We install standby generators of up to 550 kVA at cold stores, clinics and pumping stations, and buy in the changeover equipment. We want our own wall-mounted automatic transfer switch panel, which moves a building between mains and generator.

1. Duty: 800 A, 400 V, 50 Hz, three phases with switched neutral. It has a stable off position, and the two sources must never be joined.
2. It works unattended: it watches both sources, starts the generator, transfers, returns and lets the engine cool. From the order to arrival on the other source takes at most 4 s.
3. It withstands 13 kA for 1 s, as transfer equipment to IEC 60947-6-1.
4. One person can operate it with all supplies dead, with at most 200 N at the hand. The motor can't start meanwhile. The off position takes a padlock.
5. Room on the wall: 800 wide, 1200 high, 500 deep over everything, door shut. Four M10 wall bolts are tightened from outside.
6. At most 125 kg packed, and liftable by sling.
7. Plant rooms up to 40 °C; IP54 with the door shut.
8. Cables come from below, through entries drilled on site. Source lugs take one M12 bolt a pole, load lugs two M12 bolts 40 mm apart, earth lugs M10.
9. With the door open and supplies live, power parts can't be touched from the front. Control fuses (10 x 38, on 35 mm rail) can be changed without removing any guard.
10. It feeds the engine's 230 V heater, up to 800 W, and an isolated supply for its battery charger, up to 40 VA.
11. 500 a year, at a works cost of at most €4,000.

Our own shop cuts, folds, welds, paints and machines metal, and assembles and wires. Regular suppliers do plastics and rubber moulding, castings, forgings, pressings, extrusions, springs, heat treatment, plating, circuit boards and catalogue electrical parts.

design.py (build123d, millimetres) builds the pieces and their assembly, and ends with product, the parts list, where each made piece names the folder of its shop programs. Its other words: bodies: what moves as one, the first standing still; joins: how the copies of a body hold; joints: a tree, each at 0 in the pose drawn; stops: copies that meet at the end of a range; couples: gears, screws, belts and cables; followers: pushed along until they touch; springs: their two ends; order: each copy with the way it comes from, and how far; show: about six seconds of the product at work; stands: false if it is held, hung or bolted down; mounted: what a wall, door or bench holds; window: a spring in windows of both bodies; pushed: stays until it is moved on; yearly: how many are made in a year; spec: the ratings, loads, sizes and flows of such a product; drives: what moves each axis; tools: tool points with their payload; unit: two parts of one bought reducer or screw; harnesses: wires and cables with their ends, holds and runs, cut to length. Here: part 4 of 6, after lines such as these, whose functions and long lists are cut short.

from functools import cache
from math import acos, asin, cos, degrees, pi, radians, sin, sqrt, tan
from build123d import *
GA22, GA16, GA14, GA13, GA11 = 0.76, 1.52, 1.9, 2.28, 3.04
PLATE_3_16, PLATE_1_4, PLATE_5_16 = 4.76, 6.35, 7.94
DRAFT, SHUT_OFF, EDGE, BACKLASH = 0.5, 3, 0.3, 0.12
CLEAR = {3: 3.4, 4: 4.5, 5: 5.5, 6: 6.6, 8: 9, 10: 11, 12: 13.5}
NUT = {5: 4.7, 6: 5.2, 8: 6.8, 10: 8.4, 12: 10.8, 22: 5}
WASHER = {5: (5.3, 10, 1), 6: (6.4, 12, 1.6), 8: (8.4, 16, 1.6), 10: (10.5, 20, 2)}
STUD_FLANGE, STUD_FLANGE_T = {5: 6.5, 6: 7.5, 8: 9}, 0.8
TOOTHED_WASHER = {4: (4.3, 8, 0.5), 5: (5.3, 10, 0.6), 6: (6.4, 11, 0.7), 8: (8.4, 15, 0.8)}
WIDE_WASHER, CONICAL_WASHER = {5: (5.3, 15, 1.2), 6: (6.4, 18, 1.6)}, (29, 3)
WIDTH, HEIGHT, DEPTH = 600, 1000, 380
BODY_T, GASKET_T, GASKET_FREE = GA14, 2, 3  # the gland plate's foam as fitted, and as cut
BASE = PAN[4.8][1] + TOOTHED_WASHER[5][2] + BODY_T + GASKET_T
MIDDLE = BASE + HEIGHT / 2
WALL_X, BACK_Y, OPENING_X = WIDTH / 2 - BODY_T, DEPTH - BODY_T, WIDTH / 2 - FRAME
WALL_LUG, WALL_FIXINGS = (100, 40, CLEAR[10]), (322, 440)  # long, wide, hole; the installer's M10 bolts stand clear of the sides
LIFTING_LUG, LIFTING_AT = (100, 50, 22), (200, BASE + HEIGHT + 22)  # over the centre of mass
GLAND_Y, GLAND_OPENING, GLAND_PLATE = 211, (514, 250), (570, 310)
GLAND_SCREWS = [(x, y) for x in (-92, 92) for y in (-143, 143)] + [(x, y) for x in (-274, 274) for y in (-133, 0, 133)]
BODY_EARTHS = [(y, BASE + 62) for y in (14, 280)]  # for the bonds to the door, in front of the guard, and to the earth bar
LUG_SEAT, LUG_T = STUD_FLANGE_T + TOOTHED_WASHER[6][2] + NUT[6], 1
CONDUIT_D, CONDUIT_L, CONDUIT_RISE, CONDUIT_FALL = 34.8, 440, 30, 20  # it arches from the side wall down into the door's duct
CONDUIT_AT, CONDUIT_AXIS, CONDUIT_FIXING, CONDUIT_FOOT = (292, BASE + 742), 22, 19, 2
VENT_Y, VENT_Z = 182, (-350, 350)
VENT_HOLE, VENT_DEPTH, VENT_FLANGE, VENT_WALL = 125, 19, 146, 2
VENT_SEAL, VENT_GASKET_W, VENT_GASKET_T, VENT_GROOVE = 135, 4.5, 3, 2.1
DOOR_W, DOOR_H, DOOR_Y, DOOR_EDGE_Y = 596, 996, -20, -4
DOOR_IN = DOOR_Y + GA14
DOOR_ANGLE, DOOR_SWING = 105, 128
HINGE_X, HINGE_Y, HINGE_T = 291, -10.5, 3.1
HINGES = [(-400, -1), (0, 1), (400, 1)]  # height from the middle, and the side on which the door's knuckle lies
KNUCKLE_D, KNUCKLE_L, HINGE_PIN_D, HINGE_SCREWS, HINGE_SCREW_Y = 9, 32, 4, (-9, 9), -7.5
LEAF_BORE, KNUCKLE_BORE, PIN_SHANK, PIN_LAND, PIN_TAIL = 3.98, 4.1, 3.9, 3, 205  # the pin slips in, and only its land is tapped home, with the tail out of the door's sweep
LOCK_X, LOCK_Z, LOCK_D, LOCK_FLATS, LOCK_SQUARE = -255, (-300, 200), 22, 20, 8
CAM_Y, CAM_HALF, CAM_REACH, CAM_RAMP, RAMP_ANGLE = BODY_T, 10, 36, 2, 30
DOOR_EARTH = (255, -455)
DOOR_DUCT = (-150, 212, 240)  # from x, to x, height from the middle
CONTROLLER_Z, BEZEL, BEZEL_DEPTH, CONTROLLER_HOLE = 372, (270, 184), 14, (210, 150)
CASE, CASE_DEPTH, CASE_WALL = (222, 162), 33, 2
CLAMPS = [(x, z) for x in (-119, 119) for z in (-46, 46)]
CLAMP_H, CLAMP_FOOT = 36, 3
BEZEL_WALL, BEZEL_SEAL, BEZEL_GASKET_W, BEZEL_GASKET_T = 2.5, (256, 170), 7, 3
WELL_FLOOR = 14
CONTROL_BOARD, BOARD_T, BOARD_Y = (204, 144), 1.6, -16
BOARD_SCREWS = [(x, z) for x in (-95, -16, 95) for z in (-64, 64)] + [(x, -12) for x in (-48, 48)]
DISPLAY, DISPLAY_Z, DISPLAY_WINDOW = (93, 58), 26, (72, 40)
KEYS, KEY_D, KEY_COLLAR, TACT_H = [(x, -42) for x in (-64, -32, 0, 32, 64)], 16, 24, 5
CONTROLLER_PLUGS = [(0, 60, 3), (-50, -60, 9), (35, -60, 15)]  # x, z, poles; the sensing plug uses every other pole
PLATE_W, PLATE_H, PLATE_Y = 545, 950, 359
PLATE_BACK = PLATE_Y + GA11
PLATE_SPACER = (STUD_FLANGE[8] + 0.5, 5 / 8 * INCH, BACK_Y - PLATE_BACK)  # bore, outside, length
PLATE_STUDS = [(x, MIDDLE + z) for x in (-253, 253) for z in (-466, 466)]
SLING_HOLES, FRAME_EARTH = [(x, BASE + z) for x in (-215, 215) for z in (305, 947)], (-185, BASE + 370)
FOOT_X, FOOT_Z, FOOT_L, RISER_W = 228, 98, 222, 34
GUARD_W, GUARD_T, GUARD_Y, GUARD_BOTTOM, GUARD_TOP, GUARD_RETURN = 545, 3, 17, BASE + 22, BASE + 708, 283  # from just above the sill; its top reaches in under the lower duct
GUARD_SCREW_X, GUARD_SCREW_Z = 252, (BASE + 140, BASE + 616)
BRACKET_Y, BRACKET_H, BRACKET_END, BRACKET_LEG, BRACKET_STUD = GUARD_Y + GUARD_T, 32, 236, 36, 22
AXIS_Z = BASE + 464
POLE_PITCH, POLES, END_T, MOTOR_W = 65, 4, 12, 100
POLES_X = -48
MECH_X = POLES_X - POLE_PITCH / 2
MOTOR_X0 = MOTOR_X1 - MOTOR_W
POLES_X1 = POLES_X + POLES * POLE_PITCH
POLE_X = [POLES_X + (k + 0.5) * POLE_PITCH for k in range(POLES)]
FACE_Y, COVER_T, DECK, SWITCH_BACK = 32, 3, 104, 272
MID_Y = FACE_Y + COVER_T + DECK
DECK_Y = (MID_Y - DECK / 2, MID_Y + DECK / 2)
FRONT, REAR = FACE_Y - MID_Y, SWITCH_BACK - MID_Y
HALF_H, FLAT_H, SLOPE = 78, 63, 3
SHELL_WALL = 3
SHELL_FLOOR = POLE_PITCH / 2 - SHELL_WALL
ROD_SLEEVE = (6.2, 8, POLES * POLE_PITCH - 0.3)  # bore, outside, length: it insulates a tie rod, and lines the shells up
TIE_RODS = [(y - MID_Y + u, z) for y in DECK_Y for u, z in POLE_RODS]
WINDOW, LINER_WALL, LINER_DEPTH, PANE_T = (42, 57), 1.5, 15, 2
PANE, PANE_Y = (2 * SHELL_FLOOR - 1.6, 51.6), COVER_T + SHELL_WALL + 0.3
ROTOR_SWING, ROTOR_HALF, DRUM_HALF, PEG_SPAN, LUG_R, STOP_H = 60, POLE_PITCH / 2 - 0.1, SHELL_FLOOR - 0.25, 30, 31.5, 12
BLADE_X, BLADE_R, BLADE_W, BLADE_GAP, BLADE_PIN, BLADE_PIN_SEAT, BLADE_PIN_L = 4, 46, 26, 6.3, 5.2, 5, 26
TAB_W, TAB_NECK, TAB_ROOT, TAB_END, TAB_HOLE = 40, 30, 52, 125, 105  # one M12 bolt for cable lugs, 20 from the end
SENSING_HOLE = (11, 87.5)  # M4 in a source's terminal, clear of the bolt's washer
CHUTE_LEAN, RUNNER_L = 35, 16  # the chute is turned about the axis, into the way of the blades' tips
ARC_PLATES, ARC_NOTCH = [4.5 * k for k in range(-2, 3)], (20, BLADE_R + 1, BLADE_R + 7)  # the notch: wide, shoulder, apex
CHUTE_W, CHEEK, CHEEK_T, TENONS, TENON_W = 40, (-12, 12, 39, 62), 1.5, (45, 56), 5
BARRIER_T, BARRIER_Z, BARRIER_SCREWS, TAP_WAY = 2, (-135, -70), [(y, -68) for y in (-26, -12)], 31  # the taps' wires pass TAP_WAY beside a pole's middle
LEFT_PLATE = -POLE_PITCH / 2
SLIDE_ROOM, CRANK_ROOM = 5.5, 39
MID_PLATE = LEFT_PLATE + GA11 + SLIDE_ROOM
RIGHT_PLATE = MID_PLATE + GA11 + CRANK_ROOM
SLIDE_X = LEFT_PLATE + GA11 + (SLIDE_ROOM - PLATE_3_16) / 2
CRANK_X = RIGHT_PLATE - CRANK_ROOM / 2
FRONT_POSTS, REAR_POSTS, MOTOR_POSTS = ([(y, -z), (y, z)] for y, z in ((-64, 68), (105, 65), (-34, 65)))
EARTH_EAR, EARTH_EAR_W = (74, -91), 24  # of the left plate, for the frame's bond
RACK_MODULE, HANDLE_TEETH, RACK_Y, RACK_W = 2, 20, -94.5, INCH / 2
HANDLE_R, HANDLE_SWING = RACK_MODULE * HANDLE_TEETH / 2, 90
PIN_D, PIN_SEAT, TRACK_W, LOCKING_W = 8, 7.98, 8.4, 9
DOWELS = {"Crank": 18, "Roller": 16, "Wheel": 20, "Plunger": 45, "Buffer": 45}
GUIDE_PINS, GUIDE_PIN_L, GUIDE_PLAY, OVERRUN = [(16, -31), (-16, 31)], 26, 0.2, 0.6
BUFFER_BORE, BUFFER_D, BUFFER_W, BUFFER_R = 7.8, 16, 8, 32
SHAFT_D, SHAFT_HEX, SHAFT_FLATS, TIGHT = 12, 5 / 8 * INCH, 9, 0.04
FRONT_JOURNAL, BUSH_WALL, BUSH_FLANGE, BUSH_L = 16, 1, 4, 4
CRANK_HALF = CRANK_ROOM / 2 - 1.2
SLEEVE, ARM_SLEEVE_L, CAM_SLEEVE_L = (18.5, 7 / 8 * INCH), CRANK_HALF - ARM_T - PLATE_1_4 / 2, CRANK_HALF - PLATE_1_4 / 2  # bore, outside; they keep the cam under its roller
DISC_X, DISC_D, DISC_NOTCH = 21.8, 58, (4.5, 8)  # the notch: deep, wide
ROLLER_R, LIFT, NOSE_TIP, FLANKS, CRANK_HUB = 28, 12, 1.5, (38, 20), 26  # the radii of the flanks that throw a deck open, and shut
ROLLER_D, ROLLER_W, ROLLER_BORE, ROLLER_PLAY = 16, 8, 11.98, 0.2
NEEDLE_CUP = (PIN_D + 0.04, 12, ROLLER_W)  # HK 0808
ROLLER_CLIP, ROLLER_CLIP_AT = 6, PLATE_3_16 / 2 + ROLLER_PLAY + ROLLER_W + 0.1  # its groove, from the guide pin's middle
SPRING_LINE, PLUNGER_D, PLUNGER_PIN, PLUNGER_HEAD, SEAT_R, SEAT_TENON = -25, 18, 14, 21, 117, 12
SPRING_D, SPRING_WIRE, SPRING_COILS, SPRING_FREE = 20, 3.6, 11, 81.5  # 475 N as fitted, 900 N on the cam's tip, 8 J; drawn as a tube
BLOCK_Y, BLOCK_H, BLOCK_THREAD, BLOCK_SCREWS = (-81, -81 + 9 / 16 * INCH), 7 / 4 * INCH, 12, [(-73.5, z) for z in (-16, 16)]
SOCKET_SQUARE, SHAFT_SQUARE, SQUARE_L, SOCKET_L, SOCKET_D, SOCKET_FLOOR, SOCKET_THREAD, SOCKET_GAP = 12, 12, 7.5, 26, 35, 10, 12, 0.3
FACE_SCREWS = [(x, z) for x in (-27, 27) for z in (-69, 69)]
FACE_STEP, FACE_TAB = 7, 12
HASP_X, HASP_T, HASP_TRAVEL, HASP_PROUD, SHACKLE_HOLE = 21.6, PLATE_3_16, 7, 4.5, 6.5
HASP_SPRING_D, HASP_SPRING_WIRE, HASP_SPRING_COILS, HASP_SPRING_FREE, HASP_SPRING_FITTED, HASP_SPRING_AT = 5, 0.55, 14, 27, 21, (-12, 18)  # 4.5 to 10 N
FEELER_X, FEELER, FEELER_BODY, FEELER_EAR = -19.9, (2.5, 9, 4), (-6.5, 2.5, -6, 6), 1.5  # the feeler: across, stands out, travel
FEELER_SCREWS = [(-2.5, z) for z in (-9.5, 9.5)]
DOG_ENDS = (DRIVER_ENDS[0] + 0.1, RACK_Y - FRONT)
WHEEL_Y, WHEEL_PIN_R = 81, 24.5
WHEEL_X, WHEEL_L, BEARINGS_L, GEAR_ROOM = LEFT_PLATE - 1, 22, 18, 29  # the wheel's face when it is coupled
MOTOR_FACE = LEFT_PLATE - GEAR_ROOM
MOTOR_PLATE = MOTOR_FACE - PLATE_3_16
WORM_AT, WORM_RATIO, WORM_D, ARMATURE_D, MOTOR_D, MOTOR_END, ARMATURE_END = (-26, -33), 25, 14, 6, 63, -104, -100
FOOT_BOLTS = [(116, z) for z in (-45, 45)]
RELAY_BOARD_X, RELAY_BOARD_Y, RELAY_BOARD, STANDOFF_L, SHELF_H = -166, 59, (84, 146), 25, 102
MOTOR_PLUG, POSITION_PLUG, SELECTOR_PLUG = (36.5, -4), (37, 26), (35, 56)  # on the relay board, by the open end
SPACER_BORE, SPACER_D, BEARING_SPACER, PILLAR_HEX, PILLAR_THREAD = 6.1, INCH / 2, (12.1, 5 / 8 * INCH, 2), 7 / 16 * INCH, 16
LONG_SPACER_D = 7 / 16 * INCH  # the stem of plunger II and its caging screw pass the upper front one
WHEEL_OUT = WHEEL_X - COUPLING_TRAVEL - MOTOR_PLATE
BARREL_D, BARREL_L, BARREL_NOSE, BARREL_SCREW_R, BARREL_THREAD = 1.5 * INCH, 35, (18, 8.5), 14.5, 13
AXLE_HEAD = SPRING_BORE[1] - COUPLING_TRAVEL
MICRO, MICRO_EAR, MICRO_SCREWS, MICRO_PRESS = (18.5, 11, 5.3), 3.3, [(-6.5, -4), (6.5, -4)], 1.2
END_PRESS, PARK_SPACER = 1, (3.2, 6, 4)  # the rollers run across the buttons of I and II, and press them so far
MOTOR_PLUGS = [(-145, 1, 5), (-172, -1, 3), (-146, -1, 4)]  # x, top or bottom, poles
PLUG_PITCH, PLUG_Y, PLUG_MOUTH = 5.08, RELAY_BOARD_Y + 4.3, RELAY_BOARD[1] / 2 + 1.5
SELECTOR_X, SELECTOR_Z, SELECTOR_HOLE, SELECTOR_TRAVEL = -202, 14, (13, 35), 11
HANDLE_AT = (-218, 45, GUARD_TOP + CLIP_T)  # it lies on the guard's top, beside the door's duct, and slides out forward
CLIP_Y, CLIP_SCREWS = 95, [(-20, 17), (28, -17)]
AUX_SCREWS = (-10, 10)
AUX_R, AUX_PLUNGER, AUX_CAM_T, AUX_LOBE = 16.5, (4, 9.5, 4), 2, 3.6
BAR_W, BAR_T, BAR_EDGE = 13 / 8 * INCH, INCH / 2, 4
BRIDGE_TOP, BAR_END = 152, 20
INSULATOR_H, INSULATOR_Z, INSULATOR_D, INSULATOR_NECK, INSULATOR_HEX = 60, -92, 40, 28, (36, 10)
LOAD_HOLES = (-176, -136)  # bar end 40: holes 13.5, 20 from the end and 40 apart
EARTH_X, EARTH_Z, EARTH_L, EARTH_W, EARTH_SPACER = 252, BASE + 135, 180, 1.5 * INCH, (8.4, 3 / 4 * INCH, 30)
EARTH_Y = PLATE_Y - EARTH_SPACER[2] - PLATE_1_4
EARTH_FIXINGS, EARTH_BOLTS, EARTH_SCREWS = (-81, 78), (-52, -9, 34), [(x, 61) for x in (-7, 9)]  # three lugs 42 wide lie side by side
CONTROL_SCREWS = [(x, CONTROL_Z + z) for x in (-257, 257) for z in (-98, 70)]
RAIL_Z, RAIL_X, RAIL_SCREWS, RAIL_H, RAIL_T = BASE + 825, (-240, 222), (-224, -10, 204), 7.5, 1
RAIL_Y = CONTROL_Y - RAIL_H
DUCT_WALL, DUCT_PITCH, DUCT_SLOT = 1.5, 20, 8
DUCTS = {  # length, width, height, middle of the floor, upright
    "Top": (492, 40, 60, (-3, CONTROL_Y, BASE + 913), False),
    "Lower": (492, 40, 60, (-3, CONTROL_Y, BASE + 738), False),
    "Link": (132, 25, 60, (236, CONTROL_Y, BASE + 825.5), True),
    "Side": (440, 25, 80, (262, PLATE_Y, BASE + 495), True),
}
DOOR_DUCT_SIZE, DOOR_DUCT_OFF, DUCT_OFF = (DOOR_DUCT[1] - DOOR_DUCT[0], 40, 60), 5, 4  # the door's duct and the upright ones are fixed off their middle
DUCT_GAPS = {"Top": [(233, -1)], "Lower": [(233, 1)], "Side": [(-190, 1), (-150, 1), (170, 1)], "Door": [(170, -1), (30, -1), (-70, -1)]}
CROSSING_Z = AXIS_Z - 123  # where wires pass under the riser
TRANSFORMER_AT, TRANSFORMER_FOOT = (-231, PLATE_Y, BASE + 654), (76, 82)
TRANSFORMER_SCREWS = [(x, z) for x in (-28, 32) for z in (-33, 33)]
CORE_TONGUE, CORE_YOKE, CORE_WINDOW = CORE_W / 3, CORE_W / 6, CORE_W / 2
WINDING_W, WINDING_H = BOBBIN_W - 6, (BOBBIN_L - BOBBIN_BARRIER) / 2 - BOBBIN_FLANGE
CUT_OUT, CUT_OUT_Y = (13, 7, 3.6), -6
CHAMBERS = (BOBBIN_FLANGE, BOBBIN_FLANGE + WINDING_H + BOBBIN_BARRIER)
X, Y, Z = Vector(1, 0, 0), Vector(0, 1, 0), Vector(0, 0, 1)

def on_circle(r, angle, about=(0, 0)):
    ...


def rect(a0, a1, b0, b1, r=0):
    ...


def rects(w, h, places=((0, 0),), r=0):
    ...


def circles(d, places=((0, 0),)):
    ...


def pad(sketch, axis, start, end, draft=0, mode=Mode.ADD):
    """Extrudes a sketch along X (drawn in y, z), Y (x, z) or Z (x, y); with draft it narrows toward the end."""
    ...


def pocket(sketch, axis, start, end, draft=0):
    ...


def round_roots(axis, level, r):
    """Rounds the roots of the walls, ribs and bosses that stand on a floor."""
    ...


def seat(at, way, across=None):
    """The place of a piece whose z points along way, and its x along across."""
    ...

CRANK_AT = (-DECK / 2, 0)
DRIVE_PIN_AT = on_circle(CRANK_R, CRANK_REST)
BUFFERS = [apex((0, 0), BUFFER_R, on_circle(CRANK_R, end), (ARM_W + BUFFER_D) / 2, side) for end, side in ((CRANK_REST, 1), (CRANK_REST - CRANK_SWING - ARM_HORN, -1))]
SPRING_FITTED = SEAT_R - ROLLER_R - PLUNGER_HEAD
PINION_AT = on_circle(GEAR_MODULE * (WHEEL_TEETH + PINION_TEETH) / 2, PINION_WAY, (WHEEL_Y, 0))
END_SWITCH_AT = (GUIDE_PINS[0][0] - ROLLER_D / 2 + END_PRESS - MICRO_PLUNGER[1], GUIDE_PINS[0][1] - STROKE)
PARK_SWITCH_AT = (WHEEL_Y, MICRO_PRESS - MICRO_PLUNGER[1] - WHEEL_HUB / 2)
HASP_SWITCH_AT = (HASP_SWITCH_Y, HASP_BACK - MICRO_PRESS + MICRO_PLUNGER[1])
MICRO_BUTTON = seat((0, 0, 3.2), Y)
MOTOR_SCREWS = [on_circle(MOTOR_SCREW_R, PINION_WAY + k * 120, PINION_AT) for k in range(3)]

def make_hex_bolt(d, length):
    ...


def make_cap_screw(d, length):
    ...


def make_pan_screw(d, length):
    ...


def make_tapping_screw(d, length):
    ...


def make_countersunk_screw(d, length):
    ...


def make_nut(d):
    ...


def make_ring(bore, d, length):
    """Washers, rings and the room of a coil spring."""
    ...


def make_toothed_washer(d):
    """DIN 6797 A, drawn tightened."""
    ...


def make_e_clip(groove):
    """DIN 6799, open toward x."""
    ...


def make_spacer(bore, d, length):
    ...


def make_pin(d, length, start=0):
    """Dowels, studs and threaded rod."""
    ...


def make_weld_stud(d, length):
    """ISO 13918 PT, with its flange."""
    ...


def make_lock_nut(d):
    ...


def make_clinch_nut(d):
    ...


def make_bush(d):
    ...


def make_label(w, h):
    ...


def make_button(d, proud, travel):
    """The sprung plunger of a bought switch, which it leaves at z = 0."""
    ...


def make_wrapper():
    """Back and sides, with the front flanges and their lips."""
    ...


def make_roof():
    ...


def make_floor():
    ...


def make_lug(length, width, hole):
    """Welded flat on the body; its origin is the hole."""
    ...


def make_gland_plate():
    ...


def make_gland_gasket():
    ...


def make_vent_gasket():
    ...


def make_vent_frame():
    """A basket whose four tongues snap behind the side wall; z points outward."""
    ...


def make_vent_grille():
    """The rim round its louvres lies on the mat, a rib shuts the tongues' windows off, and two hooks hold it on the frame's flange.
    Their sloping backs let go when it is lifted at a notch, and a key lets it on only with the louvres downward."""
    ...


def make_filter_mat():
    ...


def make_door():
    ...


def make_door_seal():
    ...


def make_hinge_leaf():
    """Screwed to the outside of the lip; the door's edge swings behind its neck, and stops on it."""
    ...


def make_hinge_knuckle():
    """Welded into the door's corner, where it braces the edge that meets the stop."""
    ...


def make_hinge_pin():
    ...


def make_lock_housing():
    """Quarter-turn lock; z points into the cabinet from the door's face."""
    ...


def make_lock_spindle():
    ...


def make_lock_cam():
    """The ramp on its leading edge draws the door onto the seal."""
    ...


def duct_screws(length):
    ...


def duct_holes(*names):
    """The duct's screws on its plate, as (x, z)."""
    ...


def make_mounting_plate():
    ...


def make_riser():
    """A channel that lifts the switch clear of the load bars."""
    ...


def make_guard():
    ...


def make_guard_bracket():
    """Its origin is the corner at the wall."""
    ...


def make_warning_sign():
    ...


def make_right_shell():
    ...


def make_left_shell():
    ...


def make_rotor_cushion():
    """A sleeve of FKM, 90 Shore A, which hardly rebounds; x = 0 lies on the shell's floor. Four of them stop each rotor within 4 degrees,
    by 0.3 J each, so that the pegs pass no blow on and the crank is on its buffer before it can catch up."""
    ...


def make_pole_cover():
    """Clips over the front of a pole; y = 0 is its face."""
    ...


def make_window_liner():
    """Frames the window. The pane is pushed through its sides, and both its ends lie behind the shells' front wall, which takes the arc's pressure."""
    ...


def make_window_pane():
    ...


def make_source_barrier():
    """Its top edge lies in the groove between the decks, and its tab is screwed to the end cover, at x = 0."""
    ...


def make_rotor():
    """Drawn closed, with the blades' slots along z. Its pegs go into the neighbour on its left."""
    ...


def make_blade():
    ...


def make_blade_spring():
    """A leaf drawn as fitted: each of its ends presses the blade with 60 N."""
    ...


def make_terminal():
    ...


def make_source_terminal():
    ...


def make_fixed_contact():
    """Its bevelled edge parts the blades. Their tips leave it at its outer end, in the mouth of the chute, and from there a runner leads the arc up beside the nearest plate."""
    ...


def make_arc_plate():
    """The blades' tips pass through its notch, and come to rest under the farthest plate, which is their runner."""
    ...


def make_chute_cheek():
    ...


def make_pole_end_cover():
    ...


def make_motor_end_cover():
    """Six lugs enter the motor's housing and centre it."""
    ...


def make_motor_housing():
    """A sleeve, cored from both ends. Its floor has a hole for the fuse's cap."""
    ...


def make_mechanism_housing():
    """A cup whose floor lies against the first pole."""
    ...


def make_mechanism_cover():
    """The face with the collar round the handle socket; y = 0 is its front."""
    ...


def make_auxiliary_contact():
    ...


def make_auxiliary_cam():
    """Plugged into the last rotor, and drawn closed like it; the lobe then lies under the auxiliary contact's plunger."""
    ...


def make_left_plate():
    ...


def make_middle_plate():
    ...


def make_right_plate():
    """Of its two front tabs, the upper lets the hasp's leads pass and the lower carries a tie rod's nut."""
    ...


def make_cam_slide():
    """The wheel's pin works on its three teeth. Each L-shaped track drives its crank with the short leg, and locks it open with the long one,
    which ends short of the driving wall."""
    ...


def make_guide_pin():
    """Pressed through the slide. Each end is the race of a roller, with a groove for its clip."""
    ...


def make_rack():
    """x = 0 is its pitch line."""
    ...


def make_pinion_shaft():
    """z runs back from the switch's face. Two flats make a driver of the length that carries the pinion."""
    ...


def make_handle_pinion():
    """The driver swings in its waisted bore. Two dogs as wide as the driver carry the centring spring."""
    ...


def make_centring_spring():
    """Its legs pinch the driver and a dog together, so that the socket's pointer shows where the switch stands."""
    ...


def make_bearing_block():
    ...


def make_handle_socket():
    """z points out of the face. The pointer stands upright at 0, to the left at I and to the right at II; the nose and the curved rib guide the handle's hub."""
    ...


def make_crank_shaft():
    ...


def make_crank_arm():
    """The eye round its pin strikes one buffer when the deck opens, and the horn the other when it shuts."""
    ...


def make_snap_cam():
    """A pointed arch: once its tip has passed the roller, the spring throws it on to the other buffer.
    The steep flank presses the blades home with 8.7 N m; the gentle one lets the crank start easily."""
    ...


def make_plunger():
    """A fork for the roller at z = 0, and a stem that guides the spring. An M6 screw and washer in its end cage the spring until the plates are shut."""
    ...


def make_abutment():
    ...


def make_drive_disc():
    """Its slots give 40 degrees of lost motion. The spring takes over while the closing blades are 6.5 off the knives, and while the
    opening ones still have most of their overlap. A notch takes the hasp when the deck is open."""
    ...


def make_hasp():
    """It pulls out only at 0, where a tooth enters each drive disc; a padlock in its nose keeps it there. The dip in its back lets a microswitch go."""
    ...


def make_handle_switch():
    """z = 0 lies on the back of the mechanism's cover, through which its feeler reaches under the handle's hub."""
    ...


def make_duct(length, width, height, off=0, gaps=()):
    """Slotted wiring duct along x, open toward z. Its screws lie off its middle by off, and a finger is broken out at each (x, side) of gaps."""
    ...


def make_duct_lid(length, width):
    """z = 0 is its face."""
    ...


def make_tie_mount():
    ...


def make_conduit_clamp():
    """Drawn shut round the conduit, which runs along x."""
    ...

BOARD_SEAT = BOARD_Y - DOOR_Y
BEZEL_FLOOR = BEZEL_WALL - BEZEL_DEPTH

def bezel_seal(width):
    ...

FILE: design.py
def make_controller_bezel():
    """Its rim and bosses seat on the door, and a rib presses a third of the way into the gasket."""
    with BuildPart() as part:
        pad(rects(*BEZEL, r=10), Z, 0, -BEZEL_DEPTH, 3)
        fillet(part.edges().group_by(Axis.Z)[0], 3)
        pocket(rects(BEZEL[0] - 2 * BEZEL_WALL, BEZEL[1] - 2 * BEZEL_WALL, r=10 - BEZEL_WALL), Z, 0, BEZEL_FLOOR, 3)
        pad(bezel_seal(1.5), Z, BEZEL_FLOOR, -2 / 3 * BEZEL_GASKET_T, DRAFT)
        pad(circles(8, CLAMPS), Z, BEZEL_FLOOR, 0, DRAFT)
        pad(circles(6, BOARD_SCREWS), Z, BEZEL_FLOOR, BOARD_SEAT, DRAFT)
        round_roots(Z, BEZEL_FLOOR, 0.8)
        pocket(circles(3.2, CLAMPS), Z, 0, BEZEL_FLOOR, DRAFT)
        pocket(circles(2.4, BOARD_SCREWS), Z, BOARD_SEAT, BEZEL_FLOOR, DRAFT)
        pocket(rects(*DISPLAY_WINDOW, [(0, DISPLAY_Z)], 2) + circles(KEY_D + 0.8, KEYS), Z, -BEZEL_DEPTH, BEZEL_FLOOR, 3)
    return part.part


def make_bezel_gasket():
    with BuildPart() as part:
        pad(bezel_seal(BEZEL_GASKET_W), Z, 0, BEZEL_GASKET_T)
    return part.part


def make_display_window():
    with BuildPart() as part:
        pad(rects(DISPLAY_WINDOW[0] + 10, DISPLAY_WINDOW[1] + 10, r=2), Z, 0, PANE_T)
    return part.part


def make_display():
    with BuildPart() as part:
        pad(rects(*DISPLAY), Z, 0, -4)
        pad(rects(DISPLAY_WINDOW[0] + 6, DISPLAY_WINDOW[1] + 10), Z, -4, -12.5)
    return part.part


def make_keypad():
    """A silicone mat on the board. Each key hangs by a skin in a collar that seals on the bezel, and its stem presses a switch."""
    top, skin = BEZEL_FLOOR - BOARD_SEAT, 0.7
    with BuildPart() as part:
        pad(rects(156, 28, [KEYS[2]], 4), Z, 0, -1.5, 1)
        pad(circles(KEY_COLLAR, KEYS), Z, -1.5, top - 0.3, 1)
        pad(circles(KEY_D, KEYS), Z, top, top - 4.5, 1)
        pocket(circles(KEY_COLLAR - 3, KEYS), Z, 0, top - 0.3 + skin, 1)
        pocket(circles(KEY_D - 4, KEYS), Z, top + skin, top - 2, 1)
        pad(circles(6, KEYS), Z, top - 2, -TACT_H - 0.3, 2)
    return part.part


def make_controller_board():
    with BuildPart() as part:
        pad(rects(*CONTROL_BOARD, r=3), Z, 0, BOARD_T)
        with Locations(*BOARD_SCREWS):
            Hole(1.6)
    return part.part


def make_controller_cover():
    """z = 0 is its rim. Three wells reach down to the board's sockets."""
    top = CASE_DEPTH - CASE_WALL
    with BuildPart() as part:
        pad(rects(*CASE, r=5), Z, 0, CASE_DEPTH, 1.5)
        fillet(part.edges().group_by(Axis.Z)[-1], 2)
        pocket(rects(CASE[0] - 2 * CASE_WALL, CASE[1] - 2 * CASE_WALL, r=3), Z, 0, top, 1.5)
        for x, y, poles in CONTROLLER_PLUGS:
            pad(rects(poles * PLUG_PITCH + 10, 22, [(x, y)], 3), Z, top, WELL_FLOOR, 1)
            pocket(rects(poles * PLUG_PITCH + 6, 18, [(x, y)], 1), Z, CASE_DEPTH, WELL_FLOOR, 1)
        round_roots(Z, top, 0.5)
        pocket(rects(2, 40, [(x, 0) for x in range(-55, 56, 10)], 0.8), Z, top, CASE_DEPTH, 3)
    return part.part


@cache
def make_controller_clamp():
    """Its lip, toward -x, holds the cover on the door."""
    with BuildPart() as part:
        pad(rects(14, 36, r=2), Z, CASE_DEPTH, 0, DRAFT)
        pad(rect(-14, 8, -19, 19, 3), Z, CASE_DEPTH, CLAMP_H, 1)
        pocket(rects(9, 9, [(0, -11), (0, 11)], 1.5), Z, 0, CASE_DEPTH, DRAFT)
        *ceilings, lip = part.faces().filter_by(Axis.Z).group_by(Axis.Z)[1].sort_by(SortBy.AREA)
        fillet([edge for root in (*ceilings, *lip.inner_wires()) for edge in root.edges()], 0.8)
        pocket(circles(9.2), Z, CLAMP_H, CLAMP_FOOT, DRAFT)
        pocket(circles(CLEAR[4]), Z, CLAMP_FOOT, 0, DRAFT)
    return part.part


# ---------------------------------------------------------------- places

HALF_TURN = (Rot(0, 0, 0), Rot(180, 0, 0))
DOOR = Pos(HINGE_X, HINGE_Y, MIDDLE) * Rot(0, 0, DOOR_ANGLE) * Pos(-HINGE_X, -HINGE_Y, 0)
LOCKS = [DOOR * seat((LOCK_X, DOOR_Y, z), Y, -Z) for z in LOCK_Z]
CONTROLLER = DOOR * seat((0, DOOR_Y, CONTROLLER_Z), Y, -X)
DOOR_DUCT_SEAT = DOOR * seat(((DOOR_DUCT[0] + DOOR_DUCT[1]) / 2, DOOR_IN, DOOR_DUCT[2]), Y)
DOOR_DUCT_STUDS = [DOOR_DUCT_SEAT * Pos(x, DOOR_DUCT_OFF, 0) for x in duct_screws(DOOR_DUCT_SIZE[0])]
EARTH_STUDS = [*(seat((WALL_X, *at), -X) for at in BODY_EARTHS), DOOR * seat((DOOR_EARTH[0], DOOR_IN, DOOR_EARTH[1]), Y)]
CONDUIT_CLAMPS = [seat((WALL_X, *CONDUIT_AT), -X, Vector(0, *on_circle(1, 180 - CONDUIT_RISE))), DOOR_DUCT_STUDS[1] * Rot(0, 0, -CONDUIT_FALL) * Pos(CONDUIT_FIXING, 0, DUCT_WALL)]
CONDUIT_STUD = CONDUIT_CLAMPS[0] * Pos(-CONDUIT_FIXING, 0, 0)
VENTS = [seat((s * WIDTH / 2, VENT_Y, MIDDLE + z), X * s, Y * s) for s in (-1, 1) for z in VENT_Z]
GLAND_SEATS = [seat((x, GLAND_Y + y, BASE - GASKET_T - BODY_T), -Z) for x, y in GLAND_SCREWS]
BRACKETS = [Pos(s * WALL_X, BRACKET_Y, z) * Rot(0, 90 - 90 * s, 0) for s in (-1, 1) for z in GUARD_SCREW_Z]
BRACKET_STUDS = [at * seat((0, BRACKET_STUD, 0), -X) for at in BRACKETS]
GUARD_SCREWS = [seat((s * GUARD_SCREW_X, GUARD_Y, z), -Y) for s in (-1, 1) for z in GUARD_SCREW_Z]
FEET = [(x, AXIS_Z + z) for x in (-FOOT_X, FOOT_X) for z in (-FOOT_Z, FOOT_Z)]
DUCT_SEATS = {name: seat(at, -Y, Z if upright else X) for name, (_, _, _, at, upright) in DUCTS.items()}
TRANSFORMER = seat(TRANSFORMER_AT, -Y)
BOBBIN = TRANSFORMER * Pos(0, 0, GA14 + CORE_YOKE)
CUT_OUT_SEAT = BOBBIN * seat((-WINDING_W / 2, CUT_OUT_Y, CHAMBERS[0] + WINDING_H / 2), -X)

POLE_SEATS = [Pos(x, y, AXIS_Z) for y in DECK_Y for x in POLE_X]
POLE_ENDS = [at * turn for at in POLE_SEATS for turn in HALF_TURN]
CHUTES = [at * Rot(CHUTE_LEAN, 0, 0) for at in POLE_ENDS]
CUSHIONS = [at * turn * Pos(-SHELL_FLOOR, 0, 0) for turn in (Rot(0, 0, 0), Rot(ROTOR_SWING, 0, 0) * Rot(0, 0, 180)) for at in POLE_ENDS]  # in the left shells, then in the right
POLE_FACES = [Pos(x, FACE_Y, AXIS_Z) for x in POLE_X]
ROTORS = [at * Rot(ROTOR_SWING, 0, 0) for at in POLE_SEATS]
BLADES = [at * seat((BLADE_X + s * BLADE_GAP / 2, 0, 0), X * s) for at in ROTORS for s in (-1, 1)]
COLUMNS = [Pos(x, MID_Y, AXIS_Z) for x in POLE_X]
INSULATORS = [seat((x, PLATE_Y, AXIS_Z + INSULATOR_Z), -Y) for x in POLE_X]
LOAD_BAR_BACK = PLATE_Y - INSULATOR_H

# Bolted joints of the bars: the face under the head's washer, and the grip
BRIDGE_JOINTS = [(seat((x, MID_Y + s * (DECK + PLATE_5_16) / 2, AXIS_Z + TAB_HOLE), Y * s), PLATE_5_16 + BAR_T) for x in POLE_X for s in (-1, 1)]
LOAD_BAR_JOINTS = [(seat((x, MID_Y, AXIS_Z + BRIDGE_TOP + BAR_T), Z), 2 * BAR_T) for x in POLE_X]
# The sources' studs point away from the barrier, which stays in while lugs and nuts go on
SOURCE_JOINTS = [(seat((x, MID_Y - s * (DECK - PLATE_5_16) / 2, AXIS_Z - TAB_HOLE), Y * s), PLATE_5_16) for s in (1, -1) for x in POLE_X]
LOAD_JOINTS = [(seat((x, LOAD_BAR_BACK, AXIS_Z + z), Y), BAR_T) for z in LOAD_HOLES for x in POLE_X]
BAR_JOINTS = BRIDGE_JOINTS + LOAD_BAR_JOINTS + SOURCE_JOINTS + LOAD_JOINTS
SENSING_SEATS = [Pos(SENSING_HOLE[0], 0, TAB_HOLE - SENSING_HOLE[1]) * at for at, _ in SOURCE_JOINTS]

MECH = Pos(MECH_X, MID_Y, AXIS_Z)
CRANKS = [MECH * turn * Pos(CRANK_X, *CRANK_AT) for turn in HALF_TURN]
PLUNGERS = [at * Rot(SPRING_LINE - 90, 0, 0) * Pos(0, 0, ROLLER_R) for at in CRANKS]
GUIDE_ROLLERS = [MECH * seat((x, *at), out) * Pos(0, 0, ROLLER_PLAY) for x, out in ((SLIDE_X, -X), (SLIDE_X + PLATE_3_16, X)) for at in GUIDE_PINS]
GUIDE_PIN_SEATS = [MECH * seat((SLIDE_X + PLATE_3_16 / 2, *at), out) for out in (-X, X) for at in GUIDE_PINS]
ROLLERS = [at * seat((-ROLLER_W / 2, 0, 0), X) for at in PLUNGERS] + GUIDE_ROLLERS
HASP_SPRING = MECH * seat((HASP_X + HASP_T / 2, *HASP_SPRING_AT), Y)
HANDLE_SWITCH = MECH * seat((FEELER_X, FRONT + COVER_T, 0), -Y)
BARREL = MECH * seat((MOTOR_PLATE, WHEEL_Y, 0), X)
WHEEL, RELEASE, SOLENOID = (BARREL * Pos(0, 0, z) for z in (WHEEL_OUT, AXLE_HEAD, -BARREL_L))

GEARMOTOR, PINION = (MECH * seat((x, *PINION_AT), X) for x in (MOTOR_PLATE, WHEEL_X))
WORM = GEARMOTOR * seat((WORM_AT[0], 0, WORM_AT[1]), Y)
GEARMOTOR_SEATS = [MECH * seat((MOTOR_FACE, *at), X) for at in MOTOR_SCREWS]
SOCKET, HANDLE_SHAFT = (MECH * seat((0, FRONT, 0), way) for way in (-Y, Y))
CENTRING = HANDLE_SHAFT * Pos(0, 0, sum(DOG_ENDS) / 2)
END_FACES = [(MOTOR_X0 - END_T, -X), (POLES_X1 + END_T, X)]
FOOT_SEATS = [seat((x, MID_Y + y, AXIS_Z + z), out) for x, out in END_FACES for y, z in FOOT_BOLTS]
END_COVER_SEATS = [seat((MOTOR_X0 - SHELL_WALL, MID_Y + y, AXIS_Z + z), -X) for y, z in MOTOR_POSTS + REAR_POSTS]
TIE_ROD_SEATS = [seat((POLES_X1 + SHELL_WALL, MID_Y + y, AXIS_Z + z), X) for y, z in TIE_RODS]
RELAY_BOARD_SEAT = seat((RELAY_BOARD_X, RELAY_BOARD_Y - BOARD_T, AXIS_Z), Y, -X)
STATUS_SOCKET = Pos(MOTOR_PLUGS[0][0], PLUG_Y, AXIS_Z + PLUG_MOUTH)
PARK_SWITCH = MECH * seat((MOTOR_FACE + PARK_SPACER[2], *PARK_SWITCH_AT), X)
MICROSWITCHES = [*(MECH * turn * seat((LEFT_PLATE, *END_SWITCH_AT), -X, Z) for turn in HALF_TURN), PARK_SWITCH, MECH * seat((RIGHT_PLATE + GA11, *HASP_SWITCH_AT), X, -Y)]
MICRO_BUTTONS = [at * MICRO_BUTTON * Pos(0, 0, -pressed) for at, pressed in zip(MICROSWITCHES, (0, 0, 0, MICRO_PRESS))]
EARTH_POINTS = [seat((EARTH_X + x, EARTH_Y, EARTH_Z + z), -Y) for x, z in EARTH_SCREWS]
FRAME_BOND = [MECH * seat((LEFT_PLATE, *EARTH_EAR), -X), seat((FRAME_EARTH[0], PLATE_Y, FRAME_EARTH[1]), -Y)]
SELECTOR = seat((SELECTOR_X, FACE_Y, AXIS_Z + SELECTOR_Z), -Y)
CLIP = seat((HANDLE_AT[0], CLIP_Y, GUARD_TOP), Z, Y)
AUXILIARIES = [seat((POLES_X1 + END_T, y, AXIS_Z), X) for y in DECK_Y]
AUX_BUTTONS = [at * seat((0, AUX_R, 0), -Z) for at in AUXILIARIES]


def on_rail(x):
    return seat((x, RAIL_Y, RAIL_Z), -Y)


def on_door(x, z):
    return DOOR * seat((x, DOOR_IN, z), Y)


def facing(x, y, z):
    return seat((x, y, z), -Y)


def up(distance):
    return Pos(0, 0, distance)


TIE_MOUNTS = [facing(x, PLATE_Y, CROSSING_Z) for x in (-48, 147)] + [
    on_door(160, 462), seat((RELAY_BOARD_X, RELAY_BOARD_Y + STANDOFF_L, AXIS_Z + POSITION_PLUG[1]), Y)]


if __name__ == "__main__":
    assembly = Compound(children=[
        # the body
        Pos(0, 0, MIDDLE) * make_wrapper(),  # Wrapper-1
        Pos(0, 0, BASE + HEIGHT) * Rot(0, 180, 0) * make_roof(),  # Roof-1
        Pos(0, 0, BASE) * make_floor(),  # Floor-1
        *[seat((s * WALL_FIXINGS[0], DEPTH, MIDDLE + k * WALL_FIXINGS[1]), Y, X * s) * make_lug(*WALL_LUG) for s in (-1, 1) for k in (-1, 1)],  # Wall lug
        *[seat((s * WIDTH / 2, *LIFTING_AT), X * s, Z) * make_lug(*LIFTING_LUG) for s in (-1, 1)],  # Lifting lug
        Pos(0, GLAND_Y, BASE - GASKET_T) * make_gland_gasket(),  # Gland gasket-1
        Pos(0, GLAND_Y, BASE - GASKET_T - BODY_T) * make_gland_plate(),  # Gland plate-1
        *[at * make_toothed_washer(5) for at in GLAND_SEATS],  # Gland plate washer
        *[at * up(TOOTHED_WASHER[5][2]) * make_tapping_screw(4.8, 16) for at in GLAND_SEATS],  # Gland plate screw
        *[at * make_vent_frame() for at in VENTS],  # Vent frame
        *[at * up(VENT_GROOVE - VENT_GASKET_T) * make_vent_gasket() for at in VENTS],  # Vent gasket
        *[at * up(VENT_WALL - VENT_DEPTH) * make_filter_mat() for at in VENTS],  # Filter mat
        *[at * make_vent_grille() for at in VENTS],  # Vent grille
        *[facing(x, BACK_Y, z) * make_weld_stud(8, 30) for x, z in PLATE_STUDS],  # Plate stud
        *[at * make_weld_stud(6, 12) for at in BRACKET_STUDS],  # Bracket stud
        *[at * make_weld_stud(6, 16) for at in EARTH_STUDS],  # Earth stud
        *[at * up(STUD_FLANGE_T) * make_toothed_washer(6) for at in EARTH_STUDS],  # Earth stud washer
        *[at * up(LUG_SEAT - NUT[6]) * make_nut(6) for at in EARTH_STUDS],  # Earth stud nut
        *[at * up(LUG_SEAT + LUG_T) * make_nut(6) for at in EARTH_STUDS],  # Earth lug nut
        CONDUIT_STUD * make_weld_stud(5, 10),  # Conduit stud-1
        *[at * make_conduit_clamp() for at in CONDUIT_CLAMPS],  # Conduit clamp
        CONDUIT_STUD * up(CONDUIT_FOOT) * make_nut(5),  # Conduit nut-1
        *[at * make_tie_mount() for at in TIE_MOUNTS],  # Tie mount
        # the guard
        *[at * make_guard_bracket() for at in BRACKETS],  # Guard bracket
        *[at * seat((GUARD_SCREW_X - WALL_X, GA11, 0), Y) * make_clinch_nut(6) for at in BRACKETS],  # Guard clinch nut
        *[at * up(GA11) * make_nut(6) for at in BRACKET_STUDS],  # Bracket nut
        Pos(0, GUARD_Y, GUARD_BOTTOM) * make_guard(),  # Guard-1
        *[at * make_ring(*WIDE_WASHER[6]) for at in GUARD_SCREWS],  # Guard washer
        *[at * up(WIDE_WASHER[6][2]) * make_hex_bolt(6, 12) for at in GUARD_SCREWS],  # Guard screw
        facing(2, GUARD_Y, BASE + 547) * make_warning_sign(),  # Warning sign-1
        # the door
        DOOR * make_door(),  # Door-1
        on_door(0, 0) * make_door_seal(),  # Door seal-1
        *[Pos(HINGE_X, HINGE_Y, MIDDLE + z) * make_hinge_leaf() for z, _ in HINGES],  # Hinge leaf
        *[seat((OPENING_X, HINGE_SCREW_Y, MIDDLE + z + dz), -X) * make_pan_screw(3, 5) for z, _ in HINGES for dz in HINGE_SCREWS],  # Hinge screw
        *[DOOR * Pos(HINGE_X, HINGE_Y, z + s * KNUCKLE_L + min(s, 0) / 2) * make_hinge_knuckle() for z, s in HINGES],  # Hinge knuckle
        *[seat((HINGE_X, HINGE_Y, MIDDLE + z - s * KNUCKLE_L / 2), Z * s, Vector(on_circle(1, PIN_TAIL))) * make_hinge_pin() for z, s in HINGES],  # Hinge pin
        *[at * make_lock_housing() for at in LOCKS],  # Lock housing
        *[at * make_lock_spindle() for at in LOCKS],  # Lock spindle
        *[at * up(GA14) * make_nut(LOCK_D) for at in LOCKS],  # Lock nut
        *[at * up(CAM_Y - DOOR_Y) * make_lock_cam() for at in LOCKS],  # Lock cam
        *[at * up(CAM_Y - DOOR_Y + GA11) * make_toothed_washer(5) for at in LOCKS],  # Lock cam washer
        *[at * up(CAM_Y - DOOR_Y + GA11 + TOOTHED_WASHER[5][2]) * make_pan_screw(5, 10) for at in LOCKS],  # Lock cam screw
        *[at * make_weld_stud(5, 10) for at in DOOR_DUCT_STUDS],  # Door duct stud
        *[at * up(DUCT_WALL + under) * make_nut(5) for at, under in zip(DOOR_DUCT_STUDS, (0, CONDUIT_FOOT))],  # Door duct nut
        DOOR_DUCT_SEAT * make_duct(*DOOR_DUCT_SIZE, DOOR_DUCT_OFF, DUCT_GAPS["Door"]),  # Door duct-1
        DOOR_DUCT_SEAT * up(DOOR_DUCT_SIZE[2]) * make_duct_lid(*DOOR_DUCT_SIZE[:2]),  # Door duct lid-1
        on_door(217, 411) * make_label(70, 58),  # Rating plate-1
        on_door(16, 74) * make_label(297, 210),  # Diagram sheet-1
        on_door(56, -124) * make_label(150, 174),  # Door label-1
        # the controller
        CONTROLLER * make_controller_bezel(),  # Controller bezel-1
        CONTROLLER * up(-BEZEL_GASKET_T) * make_bezel_gasket(),  # Bezel gasket-1
        CONTROLLER * Pos(0, DISPLAY_Z, BEZEL_FLOOR) * make_display_window(),  # Display window-1
        CONTROLLER * Pos(0, DISPLAY_Z, BOARD_SEAT) * make_display(),  # Display-1
        CONTROLLER * up(BOARD_SEAT) * make_keypad(),  # Keypad-1
        CONTROLLER * up(BOARD_SEAT) * make_controller_board(),  # Controller board-1
        *[CONTROLLER * Pos(x, z, BOARD_SEAT + BOARD_T) * make_tapping_screw(2.9, 9.5) for x, z in BOARD_SCREWS],  # Controller board screw
        CONTROLLER * up(GA14) * make_controller_cover(),  # Controller cover-1
        *[CONTROLLER * Pos(x, z, GA14) * Rot(0, 0, 180 * (x < 0)) * make_controller_clamp() for x, z in CLAMPS],  # Controller clamp
        *[CONTROLLER * Pos(x, z, GA14 + CLAMP_FOOT) * make_tapping_screw(3.9, 13) for x, z in CLAMPS],  # Controller clamp screw
        # the mounting plate
        Pos(0, PLATE_Y, MIDDLE) * make_mounting_plate(),  # Mounting plate-1
        *[seat((x, PLATE_BACK, z), Y) * make_clinch_nut(6) for x, z in CONTROL_SCREWS],  # Plate clinch nut
        *[seat((x, PLATE_BACK, z), Y) * make_clinch_nut(5) for x, z in duct_holes("Side")],  # Duct clinch nut
        *[TRANSFORMER * seat((x, z, -GA11), -Z) * make_clinch_nut(4) for x, z in TRANSFORMER_SCREWS],  # Transformer clinch nut
        *[facing(x, BACK_Y, z) * make_spacer(*PLATE_SPACER) for x, z in PLATE_STUDS],  # Plate spacer
        *[facing(x, PLATE_Y, z) * make_ring(*WASHER[8]) for x, z in PLATE_STUDS],  # Plate washer
        *[facing(x, PLATE_Y - WASHER[8][2], z) * make_nut(8) for x, z in PLATE_STUDS],  # Plate nut
        *[Pos(s * FOOT_X, SWITCH_BACK, AXIS_Z) * Rot(0, 90 - 90 * s, 0) * make_riser() for s in (-1, 1)],  # Riser
        *[facing(x, y - GA11, z) * make_ring(*WASHER[8]) for y in (PLATE_Y, SWITCH_BACK) for x, z in FEET],  # Riser washer
        *[facing(x, y - GA11 - WASHER[8][2], z) * make_hex_bolt(8, 20) for y in (PLATE_Y, SWITCH_BACK) for x, z in FEET],  # Riser bolt
        *[seat((x, y + GA11, z), Y) * make_nut(8) for y in (PLATE_Y, SWITCH_BACK) for x, z in FEET],  # Riser nut
        # the poles
        *[at * make_left_shell() for at in POLE_SEATS],  # Left shell
        *[at * make_right_shell() for at in POLE_SEATS],  # Right shell
        *[at * make_rotor_cushion() for at in CUSHIONS],  # Rotor cushion
        *[at * make_terminal() for at in POLE_ENDS[::2]],  # Terminal
        *[at * make_source_terminal() for at in POLE_ENDS[1::2]],  # Source terminal
        *[at * up(LUG_T) * make_toothed_washer(4) for at in SENSING_SEATS],  # Sensing washer
        *[at * up(LUG_T + TOOTHED_WASHER[4][2]) * make_hex_bolt(4, 8) for at in SENSING_SEATS],  # Sensing screw
        *[at * Pos(BLADE_X, 0, 0) * make_fixed_contact() for at in POLE_ENDS],  # Fixed contact
        *[at * Pos(0, u, 0) * make_arc_plate() for at in CHUTES for u in ARC_PLATES],  # Arc plate
        *[at * Pos(s * (CHUTE_W + CHEEK_T) / 2, 0, 0) * make_chute_cheek() for at in CHUTES for s in (-1, 1)],  # Chute cheek
        *[at * make_rotor() for at in ROTORS],  # Rotor
        *[at * make_blade() for at in BLADES],  # Contact blade
        *[at * up(PLATE_3_16) * make_blade_spring() for at in BLADES],  # Contact spring
        *[at * seat((BLADE_X - BLADE_PIN_L / 2, 0, 0), X) * make_spacer(BLADE_PIN_SEAT - 1.4, BLADE_PIN_SEAT + 0.03, BLADE_PIN_L) for at in ROTORS],  # Contact pin
        *[at * make_pole_cover() for at in POLE_FACES],  # Pole cover
        *[at * make_window_liner() for at in POLE_FACES],  # Window liner
        *[at * facing(0, PANE_Y + PANE_T, 0) * make_window_pane() for at in POLE_FACES],  # Window pane
        Pos(POLES_X1, MID_Y, AXIS_Z) * make_pole_end_cover(),  # Pole end cover-1
        *[at * up(END_T - SHELL_WALL) * make_pin(6, 290, -290) for at in TIE_ROD_SEATS],  # Tie rod
        *[seat((POLES_X, MID_Y + y, AXIS_Z + z), X) * make_ring(*ROD_SLEEVE) for y, z in TIE_RODS],  # Rod sleeve
        *[at * make_ring(*WASHER[6]) for at in TIE_ROD_SEATS],  # Tie rod washer
        *[at * up(WASHER[6][2]) * make_lock_nut(6) for at in TIE_ROD_SEATS],  # Tie rod nut
        *[at * Pos(ROTOR_HALF, 0, 0) * make_auxiliary_cam() for at in ROTORS[POLES - 1::POLES]],  # Auxiliary cam
        *[at * make_auxiliary_contact() for at in AUXILIARIES],  # Auxiliary contact
        *[at * make_button(*AUX_PLUNGER) for at in AUX_BUTTONS],  # Auxiliary plunger
        *[at * Pos(x, 0, 3) * make_tapping_screw(2.9, 9.5) for at in AUXILIARIES for x in AUX_SCREWS],  # Auxiliary screw
        Pos(POLES_X1 + END_T, MID_Y, AXIS_Z) * make_source_barrier(),  # Source barrier-1
        *[seat((POLES_X1 + END_T + BARRIER_T, MID_Y + y, AXIS_Z + z), X) * make_tapping_screw(2.9, 9.5) for y, z in BARRIER_SCREWS],  # Barrier screw
        # the mechanism
        MECH * make_mechanism_housing(),  # Mechanism housing-1
        MECH * Pos(0, FRONT, 0) * make_mechanism_cover(),  # Mechanism cover-1
        *[MECH * facing(x, FRONT + FACE_STEP - 1.7, z) * make_tapping_screw(2.2, 6.5) for x, z in FACE_SCREWS],  # Mechanism cover screw
        MECH * facing(0, FRONT, -54) * make_label(63, 12),  # Name strip-1
        *[MECH * Pos(0, y, HALF_H - POLE_PITCH / 2 * tan(radians(DRAFT))) * Rot(0, DRAFT, 0) * make_label(22, 30) for y in (-70, 52)],  # Type label
        HANDLE_SWITCH * make_handle_switch(),  # Handle switch-1
        HANDLE_SWITCH * make_button(*FEELER),  # Handle switch button-1
        *[HANDLE_SWITCH * seat((*at, COVER_T - FACE_STEP - FEELER_EAR), -Z) * make_tapping_screw(2.2, 6.5) for at in FEELER_SCREWS],  # Handle switch screw
        MECH * Pos(HASP_X, 0, 0) * make_hasp(),  # Padlock hasp-1
        HASP_SPRING * make_ring(HASP_SPRING_D - 2 * HASP_SPRING_WIRE, HASP_SPRING_D, HASP_SPRING_FITTED),  # Hasp spring-1
        MECH * Pos(LEFT_PLATE, 0, 0) * make_left_plate(),  # Left plate-1
        MECH * Pos(MID_PLATE, 0, 0) * make_middle_plate(),  # Middle plate-1
        MECH * Pos(RIGHT_PLATE, 0, 0) * make_right_plate(),  # Right plate-1
        *[MECH * seat((RIGHT_PLATE, *at), -X) * make_clinch_nut(6) for at in TIE_RODS],  # Clinch nut
        *[MECH * seat((RIGHT_PLATE + GA11, *at), X) * make_cap_screw(6, 65) for at in FRONT_POSTS],  # Front frame screw
        *[MECH * seat((RIGHT_PLATE + GA11, *at), X) * make_cap_screw(6, 100) for at in REAR_POSTS],  # Rear frame screw
        *[MECH * seat((LEFT_PLATE - GA16, *at), -X) * make_lock_nut(6) for at in FRONT_POSTS],  # Frame nut
        *[MECH * seat((RIGHT_PLATE, *at), -X) * make_spacer(SPACER_BORE, LONG_SPACER_D, CRANK_ROOM) for at in FRONT_POSTS + REAR_POSTS],  # Long spacer
        *[MECH * seat((MID_PLATE, *at), -X) * make_spacer(SPACER_BORE, SPACER_D, SLIDE_ROOM) for at in FRONT_POSTS + REAR_POSTS],  # Short spacer
        MECH * Pos(SLIDE_X, 0, 0) * make_cam_slide(),  # Cam slide-1
        MECH * Pos(-HANDLE_R, RACK_Y, 0) * make_rack(),  # Rack-1
        *[at * make_guide_pin() for at in GUIDE_PIN_SEATS[2:]],  # Guide pin
        *[at * up(ROLLER_CLIP_AT) * make_e_clip(ROLLER_CLIP) for at in GUIDE_PIN_SEATS],  # Roller clip
        MECH * Pos(CRANK_X, 0, 0) * make_bearing_block(),  # Bearing block-1
        *[MECH * seat((x, *at), out) * make_countersunk_screw(4, 12) for x, out in ((RIGHT_PLATE + GA11, X), (MID_PLATE, -X)) for at in BLOCK_SCREWS],  # Block screw
        HANDLE_SHAFT * make_pinion_shaft(),  # Pinion shaft-1
        HANDLE_SHAFT * make_handle_pinion(),  # Handle pinion-1
        CENTRING * make_centring_spring(),  # Centring spring-1
        MECH * seat((0, FRONT + COVER_T, 0), Y) * make_bush(FRONT_JOURNAL),  # Front bush-1
        SOCKET * make_handle_socket(),  # Handle socket-1
        SOCKET * up(SOCKET_FLOOR) * make_toothed_washer(4),  # Socket lock washer-1
        SOCKET * up(SOCKET_FLOOR + TOOTHED_WASHER[4][2]) * make_pan_screw(4, 12),  # Socket screw-1
        *[at * seat((s * CRANK_ROOM / 2, 0, 0), X * -s) * make_bush(SHAFT_D) for s in (1, -1) for at in CRANKS],  # Crank bush
        *[at * seat((0, 0, 0), X) * make_crank_shaft() for at in CRANKS],  # Crank shaft
        *[at * Pos(-CRANK_HALF, 0, 0) * make_crank_arm() for at in CRANKS],  # Crank arm
        *[at * make_snap_cam() for at in CRANKS],  # Snap cam
        *[at * seat((-PLATE_1_4 / 2, 0, 0), -X) * make_spacer(*SLEEVE, ARM_SLEEVE_L) for at in CRANKS],  # Arm sleeve
        *[at * seat((PLATE_1_4 / 2, 0, 0), X) * make_spacer(*SLEEVE, CAM_SLEEVE_L) for at in CRANKS],  # Cam sleeve
        *[at * seat((SLIDE_X - CRANK_X, *DRIVE_PIN_AT), X) * make_pin(PIN_D, DOWELS["Crank"]) for at in CRANKS],  # Crank pin
        *[at * Pos(DISC_X - CRANK_X, 0, 0) * make_drive_disc() for at in CRANKS],  # Drive disc
        *[at * seat((-DOWELS["Buffer"] / 2, *place), X) * make_pin(PIN_D, DOWELS["Buffer"]) for at in CRANKS for place in BUFFERS],  # Buffer pin
        *[at * seat((-CRANK_HALF, *place), X) * make_ring(BUFFER_BORE, BUFFER_D, BUFFER_W) for at in CRANKS for place in BUFFERS],  # Buffer
        *[at * make_plunger() for at in PLUNGERS],  # Plunger
        *[at * make_spacer(ROLLER_BORE, ROLLER_D, ROLLER_W) for at in ROLLERS],  # Roller
        *[at * make_ring(*NEEDLE_CUP) for at in ROLLERS],  # Needle bearing
        *[at * seat((-DOWELS["Roller"] / 2, 0, 0), X) * make_pin(PIN_D, DOWELS["Roller"]) for at in PLUNGERS],  # Roller pin
        *[at * seat((-DOWELS["Plunger"] / 2, 0, PLUNGER_PIN), X) * make_pin(PIN_D, DOWELS["Plunger"]) for at in PLUNGERS],  # Plunger pin

        *[at * up(PLUNGER_HEAD) * make_ring(SPRING_D - 2 * SPRING_WIRE, SPRING_D, SPRING_FITTED) for at in PLUNGERS],  # Snap spring
        *[at * up(SEAT_R - ROLLER_R) * make_abutment() for at in PLUNGERS],  # Abutment
        # the motor unit
        Pos(MOTOR_X0 + MOTOR_W / 2, MID_Y, AXIS_Z) * make_motor_housing(),  # Motor housing-1
        facing(-154, FACE_Y, AXIS_Z + 16) * make_label(47, 65),  # Instruction label-1
        Pos(MOTOR_X0, MID_Y, AXIS_Z) * make_motor_end_cover(),  # Motor end cover-1
        *[at * make_pan_screw(6, 16) for at in END_COVER_SEATS],  # End cover screw
        *[MECH * seat((LEFT_PLATE + GA11, *at), -X) * make_pin(6, 50) for at in MOTOR_POSTS],  # Motor stud
        *[MECH * seat((LEFT_PLATE, *at), -X) * make_spacer(SPACER_BORE, SPACER_D, GEAR_ROOM) for at in MOTOR_POSTS + REAR_POSTS],  # Motor spacer
